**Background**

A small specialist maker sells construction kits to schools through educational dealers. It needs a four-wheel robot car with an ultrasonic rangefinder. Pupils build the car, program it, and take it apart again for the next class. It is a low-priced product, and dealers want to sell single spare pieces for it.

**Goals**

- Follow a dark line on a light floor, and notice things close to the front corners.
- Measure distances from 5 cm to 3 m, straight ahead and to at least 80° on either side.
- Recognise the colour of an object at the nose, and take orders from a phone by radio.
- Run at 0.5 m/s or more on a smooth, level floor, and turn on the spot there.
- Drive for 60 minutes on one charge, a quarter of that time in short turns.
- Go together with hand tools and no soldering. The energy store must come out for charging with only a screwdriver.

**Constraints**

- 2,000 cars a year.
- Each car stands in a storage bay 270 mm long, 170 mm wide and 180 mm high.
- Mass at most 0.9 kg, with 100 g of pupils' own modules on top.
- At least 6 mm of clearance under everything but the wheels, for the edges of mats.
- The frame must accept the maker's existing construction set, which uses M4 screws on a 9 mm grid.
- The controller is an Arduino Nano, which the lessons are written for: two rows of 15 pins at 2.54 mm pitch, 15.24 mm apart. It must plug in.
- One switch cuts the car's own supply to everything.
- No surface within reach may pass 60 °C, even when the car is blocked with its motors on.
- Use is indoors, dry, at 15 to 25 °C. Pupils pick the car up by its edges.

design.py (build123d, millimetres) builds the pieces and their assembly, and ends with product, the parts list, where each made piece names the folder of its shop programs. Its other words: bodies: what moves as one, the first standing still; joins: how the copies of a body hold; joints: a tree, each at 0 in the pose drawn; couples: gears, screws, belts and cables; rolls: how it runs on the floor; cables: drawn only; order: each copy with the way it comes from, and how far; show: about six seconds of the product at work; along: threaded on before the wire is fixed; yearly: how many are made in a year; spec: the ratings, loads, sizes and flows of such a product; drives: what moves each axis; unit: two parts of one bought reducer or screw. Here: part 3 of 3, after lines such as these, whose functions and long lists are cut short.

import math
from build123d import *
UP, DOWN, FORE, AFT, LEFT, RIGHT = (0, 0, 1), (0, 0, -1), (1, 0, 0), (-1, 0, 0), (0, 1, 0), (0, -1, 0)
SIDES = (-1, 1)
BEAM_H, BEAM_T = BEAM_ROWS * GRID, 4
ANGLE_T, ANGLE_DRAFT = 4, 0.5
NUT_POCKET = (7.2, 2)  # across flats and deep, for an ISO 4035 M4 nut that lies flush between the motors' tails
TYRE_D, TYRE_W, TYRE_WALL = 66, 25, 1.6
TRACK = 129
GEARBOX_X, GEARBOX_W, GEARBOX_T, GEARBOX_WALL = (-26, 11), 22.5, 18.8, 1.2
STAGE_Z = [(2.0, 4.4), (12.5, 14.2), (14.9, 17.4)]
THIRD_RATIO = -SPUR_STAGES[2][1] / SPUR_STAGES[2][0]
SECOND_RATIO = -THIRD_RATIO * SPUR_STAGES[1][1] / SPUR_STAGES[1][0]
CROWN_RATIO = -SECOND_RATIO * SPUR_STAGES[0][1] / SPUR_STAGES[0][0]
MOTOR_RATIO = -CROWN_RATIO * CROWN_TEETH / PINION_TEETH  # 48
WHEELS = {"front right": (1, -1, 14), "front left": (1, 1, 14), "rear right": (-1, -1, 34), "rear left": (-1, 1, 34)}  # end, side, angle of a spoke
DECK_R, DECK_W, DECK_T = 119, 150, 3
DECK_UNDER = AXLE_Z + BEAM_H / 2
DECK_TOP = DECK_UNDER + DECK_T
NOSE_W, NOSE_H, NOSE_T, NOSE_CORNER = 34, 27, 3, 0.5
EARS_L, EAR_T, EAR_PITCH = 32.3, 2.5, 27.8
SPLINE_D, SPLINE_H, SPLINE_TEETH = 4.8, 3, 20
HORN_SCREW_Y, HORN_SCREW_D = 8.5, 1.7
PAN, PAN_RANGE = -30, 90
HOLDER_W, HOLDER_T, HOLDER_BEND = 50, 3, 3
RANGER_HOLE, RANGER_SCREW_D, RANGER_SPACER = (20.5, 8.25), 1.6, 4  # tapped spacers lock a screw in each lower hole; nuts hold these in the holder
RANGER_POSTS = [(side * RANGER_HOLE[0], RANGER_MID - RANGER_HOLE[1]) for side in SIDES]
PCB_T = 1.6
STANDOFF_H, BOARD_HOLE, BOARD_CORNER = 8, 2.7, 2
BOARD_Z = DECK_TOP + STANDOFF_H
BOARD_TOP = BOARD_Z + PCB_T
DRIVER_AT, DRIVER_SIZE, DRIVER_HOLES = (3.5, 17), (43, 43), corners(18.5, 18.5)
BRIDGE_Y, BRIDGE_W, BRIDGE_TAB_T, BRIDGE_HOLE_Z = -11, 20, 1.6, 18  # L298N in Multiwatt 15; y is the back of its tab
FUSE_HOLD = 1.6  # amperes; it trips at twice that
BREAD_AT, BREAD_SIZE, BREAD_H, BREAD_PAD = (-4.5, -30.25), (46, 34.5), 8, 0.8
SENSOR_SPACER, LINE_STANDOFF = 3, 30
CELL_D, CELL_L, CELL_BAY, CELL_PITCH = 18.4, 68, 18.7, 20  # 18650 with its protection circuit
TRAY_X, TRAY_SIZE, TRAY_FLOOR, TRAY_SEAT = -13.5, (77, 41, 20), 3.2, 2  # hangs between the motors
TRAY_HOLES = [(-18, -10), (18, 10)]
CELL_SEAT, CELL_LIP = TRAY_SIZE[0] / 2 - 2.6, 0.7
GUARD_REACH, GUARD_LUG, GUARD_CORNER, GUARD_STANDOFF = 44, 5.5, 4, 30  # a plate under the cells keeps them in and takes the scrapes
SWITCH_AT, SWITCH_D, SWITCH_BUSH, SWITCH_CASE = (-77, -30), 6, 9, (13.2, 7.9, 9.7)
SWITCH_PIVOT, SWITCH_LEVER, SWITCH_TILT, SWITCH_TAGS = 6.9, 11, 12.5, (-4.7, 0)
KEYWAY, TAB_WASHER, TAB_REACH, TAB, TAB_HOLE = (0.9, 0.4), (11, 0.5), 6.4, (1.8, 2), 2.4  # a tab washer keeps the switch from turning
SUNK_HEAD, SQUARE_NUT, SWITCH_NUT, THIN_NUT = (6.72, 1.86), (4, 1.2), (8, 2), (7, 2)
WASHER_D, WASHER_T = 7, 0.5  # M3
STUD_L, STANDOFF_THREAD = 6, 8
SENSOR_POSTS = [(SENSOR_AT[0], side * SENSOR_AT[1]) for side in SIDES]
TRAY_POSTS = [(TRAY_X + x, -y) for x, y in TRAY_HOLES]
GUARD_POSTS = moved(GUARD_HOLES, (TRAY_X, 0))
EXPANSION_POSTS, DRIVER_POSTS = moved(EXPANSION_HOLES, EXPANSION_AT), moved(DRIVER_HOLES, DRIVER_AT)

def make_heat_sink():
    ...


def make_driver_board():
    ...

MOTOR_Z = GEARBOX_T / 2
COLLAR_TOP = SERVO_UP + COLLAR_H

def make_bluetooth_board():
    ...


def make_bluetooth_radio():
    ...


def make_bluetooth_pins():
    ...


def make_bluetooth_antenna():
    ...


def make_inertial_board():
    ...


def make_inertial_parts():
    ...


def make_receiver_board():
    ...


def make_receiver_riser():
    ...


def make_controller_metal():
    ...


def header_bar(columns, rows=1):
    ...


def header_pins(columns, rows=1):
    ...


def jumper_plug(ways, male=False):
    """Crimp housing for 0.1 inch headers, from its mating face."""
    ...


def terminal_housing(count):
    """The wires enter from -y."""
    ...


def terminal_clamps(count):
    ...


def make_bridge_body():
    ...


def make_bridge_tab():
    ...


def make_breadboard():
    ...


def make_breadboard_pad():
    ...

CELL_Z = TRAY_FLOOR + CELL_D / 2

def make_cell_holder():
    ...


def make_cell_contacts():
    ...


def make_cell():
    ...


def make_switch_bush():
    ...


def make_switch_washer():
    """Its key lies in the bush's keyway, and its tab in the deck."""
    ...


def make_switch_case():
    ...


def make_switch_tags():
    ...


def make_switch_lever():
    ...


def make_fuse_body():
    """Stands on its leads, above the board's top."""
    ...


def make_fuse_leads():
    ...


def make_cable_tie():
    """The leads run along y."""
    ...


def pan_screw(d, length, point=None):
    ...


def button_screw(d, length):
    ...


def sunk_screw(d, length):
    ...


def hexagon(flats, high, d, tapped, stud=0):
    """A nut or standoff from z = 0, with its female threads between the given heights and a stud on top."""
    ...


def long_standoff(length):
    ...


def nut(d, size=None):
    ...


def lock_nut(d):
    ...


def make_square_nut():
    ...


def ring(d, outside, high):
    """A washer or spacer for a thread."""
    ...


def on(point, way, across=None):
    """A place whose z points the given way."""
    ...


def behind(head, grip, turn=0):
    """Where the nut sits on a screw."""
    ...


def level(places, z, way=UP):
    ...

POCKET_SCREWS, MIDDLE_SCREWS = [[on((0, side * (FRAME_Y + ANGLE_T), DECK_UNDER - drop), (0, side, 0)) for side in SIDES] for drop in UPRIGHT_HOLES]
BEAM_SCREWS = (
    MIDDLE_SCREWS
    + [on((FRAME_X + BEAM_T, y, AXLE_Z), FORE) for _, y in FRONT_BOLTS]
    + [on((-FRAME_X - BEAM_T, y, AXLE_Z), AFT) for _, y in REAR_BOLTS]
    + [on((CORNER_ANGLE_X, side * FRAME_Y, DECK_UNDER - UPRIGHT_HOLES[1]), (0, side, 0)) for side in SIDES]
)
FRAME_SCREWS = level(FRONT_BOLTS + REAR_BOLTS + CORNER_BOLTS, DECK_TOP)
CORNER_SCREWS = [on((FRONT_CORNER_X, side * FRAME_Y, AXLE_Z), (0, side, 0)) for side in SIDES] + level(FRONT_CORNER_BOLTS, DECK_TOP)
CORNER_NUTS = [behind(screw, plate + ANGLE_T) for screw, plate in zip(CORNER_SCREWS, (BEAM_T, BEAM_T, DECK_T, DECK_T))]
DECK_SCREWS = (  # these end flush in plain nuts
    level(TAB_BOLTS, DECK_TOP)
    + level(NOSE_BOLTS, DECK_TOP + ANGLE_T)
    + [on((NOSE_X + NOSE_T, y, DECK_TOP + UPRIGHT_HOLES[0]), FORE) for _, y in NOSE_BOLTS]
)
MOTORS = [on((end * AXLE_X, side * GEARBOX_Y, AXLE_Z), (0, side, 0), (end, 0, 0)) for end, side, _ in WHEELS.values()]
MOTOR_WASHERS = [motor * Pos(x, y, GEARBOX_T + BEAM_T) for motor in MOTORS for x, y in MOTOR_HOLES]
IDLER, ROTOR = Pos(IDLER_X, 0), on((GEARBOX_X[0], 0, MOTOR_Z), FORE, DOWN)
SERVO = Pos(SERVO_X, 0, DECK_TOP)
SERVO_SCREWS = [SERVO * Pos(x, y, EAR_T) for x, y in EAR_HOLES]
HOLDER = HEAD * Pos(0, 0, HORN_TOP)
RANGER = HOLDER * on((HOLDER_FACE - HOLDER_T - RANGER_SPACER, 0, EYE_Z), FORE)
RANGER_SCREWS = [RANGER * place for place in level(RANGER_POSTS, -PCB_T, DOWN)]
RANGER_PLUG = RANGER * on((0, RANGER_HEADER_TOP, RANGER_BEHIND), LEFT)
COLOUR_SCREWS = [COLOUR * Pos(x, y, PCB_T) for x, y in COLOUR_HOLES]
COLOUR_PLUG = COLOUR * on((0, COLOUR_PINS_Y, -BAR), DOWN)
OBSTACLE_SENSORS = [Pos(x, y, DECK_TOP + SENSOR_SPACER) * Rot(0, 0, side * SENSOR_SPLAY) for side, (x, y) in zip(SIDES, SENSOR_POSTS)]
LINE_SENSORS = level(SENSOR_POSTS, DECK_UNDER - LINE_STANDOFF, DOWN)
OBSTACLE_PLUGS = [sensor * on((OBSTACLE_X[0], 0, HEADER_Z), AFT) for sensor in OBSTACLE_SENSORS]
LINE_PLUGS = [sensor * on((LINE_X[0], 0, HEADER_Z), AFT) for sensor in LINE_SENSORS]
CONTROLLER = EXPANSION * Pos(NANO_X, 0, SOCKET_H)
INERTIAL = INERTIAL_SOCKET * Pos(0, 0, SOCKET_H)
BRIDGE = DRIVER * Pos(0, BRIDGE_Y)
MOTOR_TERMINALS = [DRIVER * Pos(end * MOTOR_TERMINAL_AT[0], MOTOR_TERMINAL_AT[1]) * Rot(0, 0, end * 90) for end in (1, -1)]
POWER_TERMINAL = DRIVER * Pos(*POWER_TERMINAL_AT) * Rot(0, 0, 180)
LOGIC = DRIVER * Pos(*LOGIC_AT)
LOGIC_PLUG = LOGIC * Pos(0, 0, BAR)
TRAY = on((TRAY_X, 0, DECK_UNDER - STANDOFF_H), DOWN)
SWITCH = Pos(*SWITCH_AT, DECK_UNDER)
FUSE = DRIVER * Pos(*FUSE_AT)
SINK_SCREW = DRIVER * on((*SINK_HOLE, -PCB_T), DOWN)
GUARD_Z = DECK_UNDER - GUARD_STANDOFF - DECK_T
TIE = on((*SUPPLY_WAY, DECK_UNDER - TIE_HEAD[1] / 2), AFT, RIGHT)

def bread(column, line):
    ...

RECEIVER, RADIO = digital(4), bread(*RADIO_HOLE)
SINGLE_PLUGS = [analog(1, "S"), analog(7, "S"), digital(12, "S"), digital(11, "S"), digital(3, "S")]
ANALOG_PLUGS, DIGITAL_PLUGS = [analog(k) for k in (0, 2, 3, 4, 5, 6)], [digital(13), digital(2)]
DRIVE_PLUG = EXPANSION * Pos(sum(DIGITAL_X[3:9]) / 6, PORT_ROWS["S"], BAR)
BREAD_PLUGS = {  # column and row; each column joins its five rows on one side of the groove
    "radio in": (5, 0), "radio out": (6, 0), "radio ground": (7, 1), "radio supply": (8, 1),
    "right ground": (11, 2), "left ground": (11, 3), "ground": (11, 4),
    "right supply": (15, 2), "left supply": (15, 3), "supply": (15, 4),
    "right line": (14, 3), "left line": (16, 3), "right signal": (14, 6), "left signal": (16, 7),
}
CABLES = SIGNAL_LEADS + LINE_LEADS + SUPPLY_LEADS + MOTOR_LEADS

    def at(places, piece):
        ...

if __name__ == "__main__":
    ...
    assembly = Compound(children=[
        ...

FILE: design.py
        CONTROLLER * make_controller_metal(),  # Controller pins-1
        INERTIAL * make_inertial_board(),  # Inertial board-1
        INERTIAL * make_inertial_parts(),  # Inertial parts-1
        RECEIVER * make_receiver_board(),  # Receiver board-1
        RECEIVER * make_receiver_riser(),  # Receiver riser-1
        Pos(*DRIVER_AT, BOARD_Z) * make_driver_board(),  # Driver board-1
        BRIDGE * make_heat_sink(),  # Heat sink-1
        BRIDGE * make_bridge_body(),  # Bridge body-1
        BRIDGE * make_bridge_tab(),  # Bridge tab-1
        *at(MOTOR_TERMINALS, terminal_housing(2)),  # Motor terminal housing
        *at(MOTOR_TERMINALS, terminal_clamps(2)),  # Motor terminal clamps
        POWER_TERMINAL * terminal_housing(3),  # Power terminal housing-1
        POWER_TERMINAL * terminal_clamps(3),  # Power terminal clamps-1
        LOGIC * header_bar(6),  # Logic header bar-1
        LOGIC * header_pins(6),  # Logic header pins-1
        Pos(*BREAD_AT, DECK_TOP) * make_breadboard(),  # Breadboard-1
        Pos(*BREAD_AT, DECK_TOP) * make_breadboard_pad(),  # Breadboard pad-1
        RADIO * make_bluetooth_board(),  # Bluetooth board-1
        RADIO * make_bluetooth_radio(),  # Bluetooth radio-1
        RADIO * make_bluetooth_pins(),  # Bluetooth pins-1
        RADIO * make_bluetooth_antenna(),  # Bluetooth antenna-1
        TRAY * make_cell_holder(),  # Cell holder-1
        TRAY * make_cell_contacts(),  # Cell contacts-1
        *at([TRAY * on((side * (CELL_SEAT - CELL_L), side * CELL_PITCH / 2, CELL_Z), (side, 0, 0)) for side in SIDES], make_cell()),  # Cell
        SWITCH * make_switch_bush(),  # Switch bush-1
        SWITCH * make_switch_case(),  # Switch case-1
        SWITCH * make_switch_tags(),  # Switch tags-1
        SWITCH * Pos(0, 0, SWITCH_PIVOT) * Rot(0, -SWITCH_TILT, 0) * make_switch_lever(),  # Switch lever-1
        SWITCH * Pos(0, 0, DECK_T) * make_switch_washer(),  # Switch washer-1
        SWITCH * Pos(0, 0, DECK_T + TAB_WASHER[1]) * nut(SWITCH_D, SWITCH_NUT),  # Switch nut-1
        FUSE * make_fuse_body(),  # Fuse body-1
        FUSE * make_fuse_leads(),  # Fuse leads-1
        TIE * make_cable_tie(),  # Cable tie-1
        *at([bread(*hole) for hole in BREAD_PLUGS.values()], jumper_plug(1, male=True)),  # Jumper pin
        *at(SINGLE_PLUGS, jumper_plug(1)),  # Plug 1-way
        *at(ANALOG_PLUGS + DIGITAL_PLUGS + OBSTACLE_PLUGS + LINE_PLUGS, jumper_plug(3)),  # Plug 3-way
        RANGER_PLUG * jumper_plug(4),  # Plug 4-way-1
        *at([DRIVE_PLUG, LOGIC_PLUG, COLOUR_PLUG], jumper_plug(6)),  # Plug 6-way
        *at(level(EXPANSION_POSTS, DECK_TOP), hexagon(5, STANDOFF_H, 2.5, [(0, 5)], STUD_L)),  # Expansion standoff
        *at(level(DRIVER_POSTS, DECK_TOP), hexagon(5, STANDOFF_H, 2.5, [(0, STANDOFF_H)])),  # Driver standoff
        *at(level(TRAY_POSTS, DECK_UNDER, DOWN), hexagon(5.5, STANDOFF_H, 3, [(0, STANDOFF_H)])),  # Holder standoff
        *at(level(SENSOR_POSTS, DECK_UNDER, DOWN), long_standoff(LINE_STANDOFF)),  # Line standoff
        *at(level(GUARD_POSTS, DECK_UNDER, DOWN), long_standoff(GUARD_STANDOFF)),  # Guard standoff
        *at(level(GUARD_POSTS, DECK_TOP) + level(GUARD_POSTS, GUARD_Z, DOWN), pan_screw(3, 8)),  # Guard screw
        *at(level(SENSOR_POSTS, DECK_TOP), ring(3, 6, SENSOR_SPACER)),  # Spacer
        *at([RANGER * Pos(*post) for post in RANGER_POSTS], nut(RANGER_SCREW_D, (3.5, RANGER_SPACER))),  # Rangefinder spacer
        *at(RANGER_SCREWS, pan_screw(RANGER_SCREW_D, 10)),  # Rangefinder screw
        *at([behind(screw, PCB_T + RANGER_SPACER + HOLDER_T) for screw in RANGER_SCREWS], nut(RANGER_SCREW_D)),  # Rangefinder nut
        *at(BEAM_SCREWS + POCKET_SCREWS, pan_screw(4, 14)),  # Beam screw
        *at([behind(screw, BEAM_T + ANGLE_T) for screw in BEAM_SCREWS], lock_nut(4)),  # Beam nut
        *at([behind(screw, BEAM_T + ANGLE_T - NUT_POCKET[1]) for screw in POCKET_SCREWS], nut(4, THIN_NUT)),  # Pocket nut
        *at(CORNER_SCREWS, button_screw(4, 14)),  # Corner screw
        *at(CORNER_NUTS, lock_nut(4)),  # Corner nut
        *at(FRAME_SCREWS, pan_screw(4, 14)),  # Frame screw
        *at([behind(screw, DECK_T + ANGLE_T) for screw in FRAME_SCREWS], lock_nut(4)),  # Frame nut
        *at(DECK_SCREWS, pan_screw(4, 10)),  # Deck screw
        *at([behind(screw, DECK_T + ANGLE_T) for screw in DECK_SCREWS], nut(4)),  # Deck nut
        *at(MOTOR_WASHERS, ring(3, WASHER_D, WASHER_T)),  # Motor washer
        *at([washer * Pos(0, 0, WASHER_T) for washer in MOTOR_WASHERS], pan_screw(3, 28)),  # Motor screw
        *at([behind(washer, BEAM_T + GEARBOX_T, 30) for washer in MOTOR_WASHERS], lock_nut(3)),  # Motor nut
        *at([sensor * Pos(0, 0, PCB_T) for sensor in OBSTACLE_SENSORS], pan_screw(3, 12)),  # Screw M3x12
        *at([sensor * Pos(0, 0, PCB_T) for sensor in LINE_SENSORS] + level(TRAY_POSTS, DECK_TOP) + [BRIDGE * on((0, BRIDGE_TAB_T, BRIDGE_HOLE_Z), LEFT)], pan_screw(3, 6)),  # Screw M3x6
        *at([TRAY * Pos(x, y, TRAY_SEAT) for x, y in TRAY_HOLES], sunk_screw(3, 6)),  # Holder screw
        *at(level(EXPANSION_POSTS + DRIVER_POSTS, DECK_UNDER, DOWN) + level(DRIVER_POSTS, BOARD_TOP) + [SINK_SCREW], button_screw(2.5, 6)),  # Board screw
        *at(level(EXPANSION_POSTS, BOARD_TOP), nut(2.5)),  # Board nut
        *at(SERVO_SCREWS, pan_screw(2, 8)),  # Servo screw
        *at(COLOUR_SCREWS, pan_screw(2, 8)),  # Colour sensor screw
        *at([behind(screw, EAR_T + DECK_T) for screw in SERVO_SCREWS], make_square_nut()),  # Servo nut
        *at([behind(screw, PCB_T + NOSE_T) for screw in COLOUR_SCREWS], nut(2)),  # Nut M2
        HOLDER * Pos(0, 0, HOLDER_T) * pan_screw(2, 8),  # Horn screw-1
        *at([HOLDER * Pos(0, side * HORN_SCREW_Y, HOLDER_T) for side in SIDES], pan_screw(HORN_SCREW_D, 6, (0.15, 1.4))),  # Tapping screw
    ])


def copies(name, *numbers):
    return [f"{name}-{n}" for n in numbers or (1,)]


def first(name, count):
    return copies(name, *range(1, count + 1))


def made(folder, material, finish):
    return {"folder": folder, "material": material, "finish": finish}


def thread(d, pitch, a, b, male=False):
    return {"male": male, "d": d, "pitch": pitch, "from": [0, 0, a], "to": [0, 0, b]}


BLUE, YELLOW, BLACK, WHITE = "#2a72c8 plastic", "#ffd500 plastic", "black plastic", "white plastic"
GEAR_MOTOR = "TT gear motor with 1:48 gearbox, 3-6 V, 1 A stalled, 200 rpm, shaft on both sides"
UNITS = {  # what is bought: its pieces with material, finish and grams
    GEAR_MOTOR: {
        "Gearbox inner shell": ("ABS", YELLOW, 3.2), "Gearbox outer shell": ("ABS", YELLOW, 3.2), "Gearbox pin and screws": ("steel", "steel", 1.2),
        "Motor can": ("steel", "zinc steel", 11.2), "Motor cap": ("nylon", WHITE, 1.3), "Motor tags": ("brass", "brass", 0.02),
        "Motor strap": ("PC", "clear", 0.4), "Motor rotor": ("steel, copper", "copper", 5.8), "Crown gear": ("acetal", WHITE, 0.5),
        "Second gear": ("acetal", WHITE, 1.4), "Third gear": ("acetal", WHITE, 0.6), "Output shaft": ("acetal", WHITE, 1.7),
    },
    "SG90 micro servo, 9 g, 180 degrees, 0.15 N m, 5 V 0.75 A stalled": {"Servo case": ("ABS", "#2450b4 plastic", 8.3), "Servo output": ("nylon", WHITE, 0.3)},
    "two-arm horn, 20-tooth spline, 32 long": {"Servo horn": ("nylon", WHITE, 0.4)},
    "ultrasonic rangefinder module HC-SR04, 5 V 15 mA, 2 to 400 cm": {
        "Rangefinder board": ("FR4", "#4a6a9c plastic", 2.7), "Rangefinder cans": ("aluminium", "aluminium", 4.6), "Rangefinder parts": ("plastic", "#2c2830 plastic", 1.2),
    },
    "colour and gesture sensor module APDS-9960, 3.3 V 20 mA": {
        "Colour sensor board": ("FR4", "#6e2a55 plastic", 0.9), "Colour sensor parts": ("plastic", BLACK, 0.2),
        "Colour sensor pins": ("brass", "tin", 0.3), "Colour sensor capacitor": ("epoxy", "#f0a030 plastic", 0.03),
    },
    "infrared obstacle sensor module FC-51, 5 V 25 mA": {
        "Obstacle sensor board": ("FR4", "#7f8ea6 plastic", 1.3), "Obstacle sensor parts": ("plastic", BLACK, 0.7), "Obstacle sensor emitter": ("epoxy", "clear", 0.2),
        "Obstacle sensor pins": ("brass", "tin", 0.25), "Obstacle sensor trimmer": ("PBT", "#1668c0 plastic", 0.4),
    },
    "infrared line sensor module TCRT5000, 5 V 20 mA": {
        "Line sensor board": ("FR4", "#30343c plastic", 1.3), "Line sensor parts": ("plastic", BLACK, 0.7), "Line sensor emitter": ("epoxy", "#4a6ee0 plastic", 0.05),
        "Line sensor pins": ("brass", "tin", 0.25), "Line sensor trimmer": ("PBT", "#1668c0 plastic", 0.4),
    },
    "Arduino Nano controller module, 5 V 30 mA": {
        "Controller board": ("FR4", "#2c4f86 plastic", 2.4), "Controller parts": ("plastic", BLACK, 1.2), "Controller pins": ("brass", "tin", 2.4),
    },
    "gyroscope and accelerometer module MPU-6050, 5 V 4 mA": {"Inertial board": ("FR4", "#2c4f86 plastic", 1), "Inertial parts": ("plastic", BLACK, 0.6)},
    "infrared receiver module VS1838B on a riser, 5 V 1 mA": {"Receiver board": ("FR4", "#34343e plastic", 0.9), "Receiver riser": ("plastic", BLACK, 1)},
    "Bluetooth module HC-05 on a carrier with regulator and level shifter, 5 V 40 mA": {
        "Bluetooth board": ("FR4", "#7d90b8 plastic", 1.8), "Bluetooth radio": ("FR4", "#4c5062 plastic", 1), "Bluetooth pins": ("brass", "tin", 0.3), "Bluetooth antenna": ("copper", "gold", 0.05),
    },
    "L298N double bridge, Multiwatt 15, 46 V, 2 A a channel": {"Bridge body": ("epoxy", BLACK, 1.3), "Bridge tab": ("copper", "tin", 5)},
    "terminal block, 2 poles, pcb 5.00 mm, 10 A": {"Motor terminal housing": ("PA66", "#2a6fd0 plastic", 0.5), "Motor terminal clamps": ("brass", "tin", 1.3)},
    "terminal block, 3 poles, pcb 5.00 mm, 10 A": {"Power terminal housing": ("PA66", "#2a6fd0 plastic", 0.8), "Power terminal clamps": ("brass", "tin", 2)},
    "male header, 3 rows of 8, 2.54 mm": {"Analog header bar": ("PBT", BLACK, 0.5), "Analog header pins": ("brass", "gold", 1)},
    "male header, 3 rows of 12, 2.54 mm": {"Digital header bar": ("PBT", BLACK, 0.7), "Digital header pins": ("brass", "gold", 1.4)},
    "male header, 4 pins, 2.54 mm": {"Serial header bar": ("PBT", "#e8bc50 plastic", 0.08), "Serial header pins": ("brass", "gold", 0.16)},
    "male header, 6 pins, 2.54 mm": {"Logic header bar": ("PBT", BLACK, 0.12), "Logic header pins": ("brass", "gold", 0.24)},
    "socket strip, 15 contacts, 2.54 mm": {"Controller socket": ("PBT", BLACK, 0.65)},
    "socket strip, 8 contacts, 2.54 mm": {"Inertial socket": ("PBT", BLACK, 0.35)},
    "electromagnetic sounder 12 mm, 42 ohms": {"Sounder": ("PBT", BLACK, 1.5)},
    "DC-005 barrel socket 5.5 x 2.1, 2.5 A": {"Power socket": ("PBT", BLACK, 1.65)},
    "DC barrel plug 5.5 x 2.1 with screw terminal, 3 A": {
        "Power plug grip": ("PVC", "#2a262e plastic", 3.2), "Power plug barrel": ("brass", "nickel", 2), "Power plug terminal": ("PA66", "#8fb868 plastic", 1),
    },
    "solderless breadboard, 170 points, self-adhesive": {"Breadboard": ("ABS", "#3c8c32 plastic", 12), "Breadboard pad": ("foam", WHITE, 0.3)},
    "protected lithium-ion cell 18650, 3.7 V 2.2 Ah, 5 A": {"Cell": ("steel", "#3a78b8 plastic", 46)},
    "holder for two protected 18650 cells in series, with lips and leads, 7.4 V": {"Cell holder": ("PP", BLACK, 13), "Cell contacts": ("spring steel, nickel plated", "nickel", 2)},
    "toggle switch M6, on-off, SPST, 3 A 250 V, 6 A 125 V": {
        "Switch bush": ("brass", "nickel", 1.8), "Switch case": ("thermoset plastic", "#2a5ab0 plastic", 1.2), "Switch tags": ("brass", "tin", 0.12), "Switch lever": ("brass", "chrome", 0.9),
    },
    f"resettable fuse PTC, radial, holds {FUSE_HOLD} A, trips at {2 * FUSE_HOLD} A, 30 V": {"Fuse body": ("epoxy", "#d8a830 plastic", 0.4), "Fuse leads": ("copper", "tin", 0.025)},
    "nylon cable tie 2.5 wide, 80 N, drawn closed round two leads": {"Cable tie": ("PA66", BLACK, 0.1)},
    "square nut M2, DIN 562, 4 x 4 x 1.2": {"Servo nut": ("steel", "zinc steel", 0.12)},  # the servo's case keeps it from turning
    "tab washer for an M6 bush, 11 x 0.5": {"Switch washer": ("steel", "nickel", 0.3)},
    "panel nut M6 x 0.75, 8 across flats": {"Switch nut": ("brass", "nickel", 0.4)},
    "jumper lead's pin plug, 2.54 mm": {"Jumper pin": ("plastic", BLACK, 0.15)},
    **{f"jumper lead's socket plug, {n}-way, 2.54 mm": {f"Plug {n}-way": ("plastic", BLACK, 0.13 * n)} for n in (1, 3, 4, 6)},

    "male-female hexagon standoff M2.5 x 8 + 6, 5 across flats, brass": {"Expansion standoff": ("brass", "brass", 1.45)},
    "hexagon standoff M2.5 x 8, female-female, 5 across flats, brass": {"Driver standoff": ("brass", "brass", 1.2)},
    "hexagon standoff M3 x 8, female-female, 5.5 across flats, brass": {"Holder standoff": ("brass", "brass", 1.41)},
    "hexagon standoff M3 x 30, female-female, 5.5 across flats, aluminium": {name: ("aluminium", "aluminium", 1.9) for name in ("Line standoff", "Guard standoff")},
    "round spacer M3 x 3, bore 3.2, outside 6, nylon": {"Spacer": ("PA6", WHITE, 0.07)},
    "hexagon standoff M1.6 x 4, tapped through, 3.5 across flats, brass": {"Rangefinder spacer": ("brass", "nickel", 0.29)},
}
STANDARD = {  # screws that go into a plain nut or a standoff are ordered with a dry locking patch, which these names leave out
    "Beam screw": "ISO7045 M4x14", "Beam nut": "ISO10511 M4", "Frame screw": "ISO7045 M4x14", "Frame nut": "ISO10511 M4",
    "Corner screw": "ISO7380 M4x14", "Corner nut": "ISO10511 M4", "Pocket nut": "ISO4035 M4", "Guard screw": "ISO7045 M3x8",
    "Deck screw": "ISO7045 M4x10", "Deck nut": "ISO4032 M4", "Motor screw": "ISO7045 M3x28", "Motor washer": "ISO7089 M3", "Motor nut": "ISO10511 M3",
    "Screw M3x12": "ISO7045 M3x12", "Screw M3x6": "ISO7045 M3x6", "Rangefinder screw": "ISO7045 M1.6x10", "Rangefinder nut": "ISO4032 M1.6",
    "Holder screw": "ISO10642 M3x6", "Board screw": "ISO7380 M2.5x6", "Board nut": "ISO4032 M2.5", "Servo screw": "ISO7045 M2x8",
    "Nut M2": "ISO4032 M2", "Horn screw": "ISO7045 M2x8", "Tapping screw": "TAPPING 1.7x6",
}
PIECES = {
    "Deck": made("deck", "PC", "#f8d200 plastic"),
    "Long beam": made("long_beam", "ABS", BLUE),
    "Short beam": made("short_beam", "ABS", BLUE),
    "Small angle": made("small_angle", "ABS", BLUE),
    "Large angle": made("large_angle", "ABS", BLUE),
    "Nose plate": made("nose_plate", "PC", "#eeeef6 plastic"),
    "Cell guard": made("cell_guard", "PC", "#f8d200 plastic"),
    "Rangefinder holder": made("rangefinder_holder", "PC", "clear"),
    "Rim": made("rim", "ABS", YELLOW),
    "Tyre": made("tyre", "rubber NR", "black rubber"),
    "Heat sink": made("heat_sink", "aluminium 6063-T6", "aluminium"),
    "Expansion board": made("expansion_board", "FR4", "#2c4f86 plastic"),
    "Driver board": made("driver_board", "FR4", "#2a282e plastic"),
    **{piece: {"bought": unit, "material": material, "finish": finish, "grams": grams} for unit, parts in UNITS.items() for piece, (material, finish, grams) in parts.items()},
    **{piece: {"bought": size, "finish": "zinc steel"} for piece, size in STANDARD.items()},
    "Colour sensor screw": {"bought": "ISO7045 M2x8", "finish": "blackened steel"},
}
for piece in ("Cell contacts", "Motor strap"):
    PIECES[piece]["flexible"] = True
for piece, threads in {
    "Servo output": [thread(2, 0.4, COLLAR_TOP + SPLINE_H, COLLAR_TOP - 1.5)],
    "Switch bush": [thread(SWITCH_D, 0.75, 0.5, SWITCH_BUSH, True)],
    "Servo nut": [thread(2, 0.4, 0, SQUARE_NUT[1])],
    "Switch nut": [thread(SWITCH_D, 0.75, 0, SWITCH_NUT[1])],
    "Expansion standoff": [thread(2.5, 0.45, 0, 5), thread(2.5, 0.45, STANDOFF_H, STANDOFF_H + STUD_L, True)],
    "Driver standoff": [thread(2.5, 0.45, 0, STANDOFF_H)],
    "Holder standoff": [thread(3, 0.5, 0, STANDOFF_H)],
    "Rangefinder spacer": [thread(RANGER_SCREW_D, 0.35, 0, RANGER_SPACER)],
    **{name: [thread(3, 0.5, 0, STANDOFF_THREAD), thread(3, 0.5, length, length - STANDOFF_THREAD)] for name, length in (("Line standoff", LINE_STANDOFF), ("Guard standoff", GUARD_STANDOFF))},
}.items():
    PIECES[piece]["threads"] = threads


def unit(piece, *numbers):
    """All parts of the bought unit that this piece belongs to."""
    return [copy for part in UNITS[PIECES[piece]["bought"]] for copy in copies(part, *numbers)]


def put(names, way, travel=30):
    return {"put": names, "from": list(way), "travel": travel}


def hinge(name, place, **more):
    axis = Plane(place).z_dir
    return {"name": name, "type": "hinge", "on": "chassis", "moves": name, "at": list(place.position), "axis": [round(v, 6) for v in axis], **more}


# Each gear motor's train from the wheel back to the rotor: body, piece, seat and turns for one of the wheel
TRAIN = [
    ("wheel", "Output shaft", Pos(0, 0, MOTOR_Z), 1),
    ("third gear", "Third gear", IDLER * Pos(0, 0, STAGE_Z[2][0]), THIRD_RATIO),
    ("second gear", "Second gear", Pos(0, 0, MOTOR_Z), SECOND_RATIO),
    ("crown gear", "Crown gear", IDLER * Pos(0, 0, STAGE_Z[0][1]), CROWN_RATIO),
    ("rotor", "Motor rotor", ROTOR, MOTOR_RATIO),
]
NUMBERED = list(enumerate(WHEELS, 1))
HEAD_COPIES = ["Servo output-1", "Servo horn-1", "Horn screw-1", "Rangefinder holder-1", "Plug 4-way-1"] + unit("Rangefinder board")
HEAD_COPIES += first("Tapping screw", 2) + first("Rangefinder spacer", 2) + first("Rangefinder screw", 2) + first("Rangefinder nut", 2)
BEFORE_HEAD, BEHIND_HEAD = tuple(Plane(RANGER).z_dir), tuple(-Plane(RANGER).z_dir)
SOLDERED = {
    "Expansion board-1": ["Controller socket-1", "Controller socket-2", "Inertial socket-1", "Analog header pins-1", "Digital header pins-1", "Serial header pins-1", "Sounder-1", "Power socket-1"],
    "Driver board-1": ["Bridge tab-1", "Motor terminal clamps-1", "Motor terminal clamps-2", "Power terminal clamps-1", "Logic header pins-1", "Fuse leads-1"],
}
PLUGGED = {
    "Controller pins-1": first("Controller socket", 2),
    "Inertial socket-1": ["Inertial parts-1"],
    "Power socket-1": ["Power plug barrel-1"],
    "Analog header pins-1": first("Plug 1-way", 2) + first("Plug 3-way", 6),
    "Digital header pins-1": copies("Plug 1-way", 3, 4, 5) + copies("Plug 3-way", 7, 8) + ["Plug 6-way-1", "Receiver riser-1"],
    "Logic header pins-1": ["Plug 6-way-2"],
    "Colour sensor pins-1": ["Plug 6-way-3"],
    "Obstacle sensor pins-1": ["Plug 3-way-9"],
    "Obstacle sensor pins-2": ["Plug 3-way-10"],
    "Line sensor pins-1": ["Plug 3-way-11"],
    "Line sensor pins-2": ["Plug 3-way-12"],
    "Rangefinder cans-1": ["Plug 4-way-1"],
    "Breadboard-1": ["Bluetooth pins-1"] + first("Jumper pin", len(BREAD_PLUGS)),
}


def side_frame(side, motors):
    """A long beam with its three angles and two gear motors."""
    out, inward, n = (0, side, 0), (0, -side, 0), SIDES.index(side) + 1
    motor_bolts = [2 * m - k for m in motors for k in (1, 0)]
    return [
        {"put": copies("Long beam", n)}, put(copies("Pocket nut", n), inward),
        put(copies("Small angle", n), out), put(copies("Beam screw", n, n + 8), out), put(copies("Beam nut", n), inward),
        put(copies("Small angle", n + 6), inward), put(copies("Beam screw", n + 6), out), put(copies("Beam nut", n + 6), inward),
        put(copies("Small angle", n + 8), inward), put(copies("Corner screw", n), out), put(copies("Corner nut", n), inward),
        *[put(unit("Motor can", m), inward) for m in motors],
        put(copies("Motor washer", *motor_bolts), out),
        put(copies("Motor screw", *motor_bolts), out, 40),
        put(copies("Motor nut", *motor_bolts), inward),
    ]


def end_frame(n, angles, out, inward):
    bolts = (2 * n + 1, 2 * n + 2)
    return [{"put": copies("Short beam", n)}, put(angles, inward), put(copies("Beam screw", *bolts), out), put(copies("Beam nut", *bolts), inward)]


def under_deck(group, *bolts):
    return [put(["@" + group], DOWN, 50), put(copies("Frame screw", *bolts), UP), put(copies("Frame nut", *bolts), DOWN)]


ORDER = [
    {"group": "driver", "steps": [
        {"put": ["Driver board-1"]},
        put(unit("Logic header bar"), UP),
        put(unit("Motor terminal housing", 1), UP), put(unit("Motor terminal housing", 2), UP), put(unit("Power terminal housing"), UP),
        put(unit("Bridge body"), UP), put(["Heat sink-1"], RIGHT), put(["Board screw-13"], DOWN), put(["Screw M3x6-5"], LEFT), put(unit("Fuse body"), UP),
    ]},
    {"group": "expansion", "steps": [
        {"put": ["Expansion board-1"]},
        put(first("Controller socket", 2) + ["Inertial socket-1", "Sounder-1", "Power socket-1"], UP),
        put(unit("Analog header bar"), UP), put(unit("Digital header bar"), UP), put(unit("Serial header bar"), UP),
    ]},
    {"group": "front end", "steps": end_frame(1, copies("Small angle", 3, 4), FORE, AFT)},
    {"group": "rear end", "steps": end_frame(2, ["Large angle-1"], AFT, FORE)},
    {"group": "right side", "steps": side_frame(-1, (1, 3))},
    {"group": "left side", "steps": side_frame(1, (2, 4))},
    {"group": "nose", "steps": [
        {"put": ["Nose plate-1"]}, put(unit("Colour sensor board"), FORE), put(first("Colour sensor screw", 2), FORE), put(first("Nut M2", 2), AFT),
    ]},
    {"group": "head", "steps": [
        {"put": ["Servo horn-1"]}, put(["Rangefinder holder-1"], UP), put(first("Tapping screw", 2), UP),
    ]},
    *[{"group": name + " wheel", "steps": [{"put": copies("Rim", n)}, put(copies("Tyre", n), (0, WHEELS[name][1], 0))]} for n, name in NUMBERED],
    {"group": "rangefinder", "steps": [
        {"put": unit("Rangefinder board")}, put(first("Rangefinder screw", 2), BEHIND_HEAD, 14), put(first("Rangefinder spacer", 2), BEFORE_HEAD, 14),
    ]},
    {"put": ["Deck-1"]},
    put(unit("Servo case"), UP), put(first("Servo screw", 2), UP), put(first("Servo nut", 2), DOWN),
    {"put": unit("Switch bush"), "path": [[0, 0, -10], [3, 0, -13]]},
    *[{"put": [part], "path": [[0, 0, 7], [-2.5, 0, 12]]} for part in ("Switch washer-1", "Switch nut-1")],
    put(first("Expansion standoff", 4) + first("Driver standoff", 4), UP), put(first("Board screw", 8), DOWN),
    put(first("Holder standoff", 2), DOWN), put(copies("Screw M3x6", 3, 4), UP),
    put(first("Guard standoff", 2), DOWN, 40), put(first("Guard screw", 2), UP),
    put(copies("Small angle", 5, 6), UP), put(copies("Deck screw", 3, 4), UP), put(copies("Deck nut", 3, 4), DOWN),
    put(["@nose"], FORE), put(copies("Deck screw", 5, 6), FORE), put(copies("Deck nut", 5, 6), AFT, 12),
    put(["Plug 6-way-3"], AFT, 10),
    *under_deck("right side", 5), *under_deck("left side", 6), put(first("Deck screw", 2), UP), put(first("Deck nut", 2), DOWN),
    put(copies("Corner screw", 3, 4), UP), put(copies("Corner nut", 3, 4), DOWN),
    *under_deck("front end", 1, 2), *under_deck("rear end", 3, 4),
    put(first("Spacer", 2), UP), put(unit("Obstacle sensor board", 1), UP), put(unit("Obstacle sensor board", 2), UP),
    put(first("Line standoff", 2), DOWN, 40), put(first("Screw M3x12", 2), UP),
    put(unit("Line sensor board", 1), DOWN), put(unit("Line sensor board", 2), DOWN), put(first("Screw M3x6", 2), DOWN),
    *[put(copies("Plug 3-way", n), [round(v, 6) for v in Plane(plug).z_dir], 8) for n, plug in enumerate(OBSTACLE_PLUGS + LINE_PLUGS, 9)],
    put(unit("Cell holder"), DOWN), put(first("Holder screw", 2), DOWN),
    put(["@driver"], UP, 50), put(copies("Board screw", 9, 10, 11, 12), UP, 40),
    put(["@expansion"], UP), put(first("Board nut", 4), UP),
    put(unit("Breadboard"), UP), put(unit("Controller board"), UP), put(unit("Inertial board"), UP), put(unit("Receiver board"), UP),
    put(unit("Bluetooth board"), UP), put(unit("Power plug grip"), AFT), {"put": ["Cable tie-1"], "in_place": "tied"},
    put(["@head"], UP), put(["Horn screw-1"], UP),
    put(["@rangefinder"], BEHIND_HEAD, 14), put(first("Rangefinder nut", 2), BEFORE_HEAD, 10), put(["Plug 4-way-1"], UP),
    *[put([plug], UP) for plug in first("Plug 1-way", 5) + first("Plug 3-way", 8) + first("Plug 6-way", 2) + first("Jumper pin", len(BREAD_PLUGS))],
    *[put([f"@{name} wheel"], (0, WHEELS[name][1], 0), 40) for name in WHEELS],
    put(first("Cell", 2), DOWN), put(["Cell guard-1"], DOWN), put(copies("Guard screw", 3, 4), DOWN),
]  # the wires have no steps: each goes in with its unit or plug, and none is soldered on the car

PACK_VOLTS, PACK_OHMS = 7.4, 0.32  # with the contacts and the fuse
MOTOR_VOLTS, MOTOR_OHMS, MOTOR_IDLE = 6, 6, 0.16  # and its amperes without load
WHEEL_STALL, WHEEL_RPM = 0.078, 200  # N m and rpm at 6 V
BRIDGE_VOLTS, BRIDGE_OHMS = 1.4, 1.15  # the L298N's drop
FEED_OHMS = 2 * BRIDGE_OHMS + 4 * PACK_OHMS  # as each motor sees them: two share a bridge, and four the pack
WHEEL_PEAK = round(WHEEL_STALL * (PACK_VOLTS - BRIDGE_VOLTS) / MOTOR_VOLTS * MOTOR_OHMS / (MOTOR_OHMS + FEED_OHMS), 3)
WHEEL_SPEED = round(6 * WHEEL_RPM * (PACK_VOLTS - BRIDGE_VOLTS - MOTOR_IDLE * FEED_OHMS) / MOTOR_VOLTS, -1)
SERVO_STALL, SERVO_SPEED = 0.15, 500  # N m and degrees a second

product = {
    "name": "Four-wheel educational robot car with ultrasonic rangefinder",
    "yearly": 2000,
    "pieces": PIECES,
    "bodies": {
        "chassis": ["Deck-1"],
        "head": HEAD_COPIES,
        "switch": ["Switch lever-1"],
        **{f"{name} {body}": copies(piece, n) + (copies("Rim", n) + copies("Tyre", n) if body == "wheel" else []) for n, name in NUMBERED for body, piece, _, _ in TRAIN},
    },
    "joins": [
        *[[part, board, "solder"] for board, parts in SOLDERED.items() for part in parts],
        *[[plug, socket, "press"] for socket, plugs in PLUGGED.items() for plug in plugs],
        *[[f"Rim-{n}", f"Output shaft-{n}", "press"] for n, _ in NUMBERED],
        *[[f"Rim-{n}", f"Tyre-{n}", "press"] for n, _ in NUMBERED],  # the tyre is stretched over the flange into its seat
        *[[cell, "Cell holder-1", "snap"] for cell in first("Cell", 2)],
        ["Breadboard pad-1", "Deck-1", "glue"],
    ],
    "joints": [
        *[hinge(f"{name} {body}", MOTORS[n - 1] * seat) for n, name in NUMBERED for body, _, seat, _ in TRAIN],
        hinge("pan", SERVO * Pos(0, 0, COLLAR_TOP), moves="head", range=[-PAN_RANGE - PAN, PAN_RANGE - PAN]),
        hinge("switch", SWITCH * on((0, 0, SWITCH_PIVOT), LEFT), range=[0, 2 * SWITCH_TILT], holds_by=["Switch lever-1", "Switch bush-1"]),  # a spring past centre in the case holds it
    ],
    "couples": [
        {"follows": f"{name} {b[0]}", "drive": f"{name} {a[0]}", "ratio": b[3] / a[3], "between": [f"{b[1]}-{n}", f"{a[1]}-{n}"], "unit": True}
        for n, name in NUMBERED for a, b in zip(TRAIN, TRAIN[1:])
    ],
    "drives": [  # rated: a quarter of the stall torque for the gear motors, a third for the servo; the wheels' peak and speed are those behind the bridge
        *[{"joint": f"{name} wheel", "by": [f"Motor can-{n}", f"Motor rotor-{n}"], "rated": WHEEL_STALL / 4, "peak": WHEEL_PEAK, "speed": WHEEL_SPEED} for n, name in NUMBERED],
        {"joint": "pan", "by": ["Servo case-1", "Servo output-1"], "rated": SERVO_STALL / 3, "peak": SERVO_STALL, "speed": SERVO_SPEED},
    ],
    "rolls": {"along": list(FORE), "wheels": [[f"{name} wheel", f"Tyre-{n}"] for n, name in NUMBERED]},
    # 7.4 V; 1 A running straight, 3.5 A at most: two protected 18650 cells, charged outside, whose own circuits cut off over 5 A. Red goes from the plus stud by the first
    #   pole of the driver's power terminal to the toggle switch, which is the stop and cuts everything, and back to the third pole; black from the minus spring to
    #   the middle pole. The barrel plug's leads start at the third and the middle pole.
    # 5 V, 2 A: the expansion board's step-down converter, from 5.5 V up, behind a 1.1 A fuse and a 3 A diode; 1.1 A at most for the controller and the V pins of
    #   the headers. With the switch off, the controller's USB socket feeds this rail. The driver's logic has a low-dropout regulator of its own.
    # 3.3 V, 0.2 A: the expansion board's regulator, on the V pins of A4 and A5.
    # Right motors: bridge A, 2 A, front terminal, a red and black pair to each motor. Left motors: bridge B, rear terminal, likewise.
    #   The motors get 5.4 V running free; stalled, they get 3.8 V and draw 1.25 A a bridge.
    # Driver: directions on D10 to D7, speeds on D6 and D5, whose timer the servo leaves free; six jumpers.
    # Servo (0.75 A stalled, potentiometer inside): A0, its own three-wire lead.
    # Rangefinder: D2, D3, four-wire ribbon with slack for the pan. Colour sensor (3.3 V): A4, A5, A1, six-wire ribbon along the deck.
    # Obstacle sensors: A3 right, A2 left, three wires each. Line sensors: A6 right, A7 left, three wires each by way of the breadboard.
    # Bluetooth: D12, D11 and two supply wires, by way of the breadboard's strips, which aren't drawn
    # Infrared receiver: plugged on D4. Inertial board (A4, A5) and sounder (D13): on the board.
    "cables": CABLES,
    "order": ORDER,
    "show": [
        {"move": {"pan": -PAN}, "seconds": 0.4},
        {"move": {"roll": 220}, "seconds": 1.6},
        {"move": {"pan": -PAN - PAN_RANGE}, "seconds": 0.6},
        {"move": {"pan": -PAN + PAN_RANGE}, "seconds": 1},
        {"move": {"pan": -PAN}, "seconds": 0.6},
        {"move": {"roll": -60}, "seconds": 1.6},
        {"move": {"roll": 0, "pan": 0}, "seconds": 0.7},
    ],
    "spec": {
        "size": [2 * DECK_R, TRACK + TYRE_W, None],
        "grams": 700,
        "volts": PACK_VOLTS,
    },
}
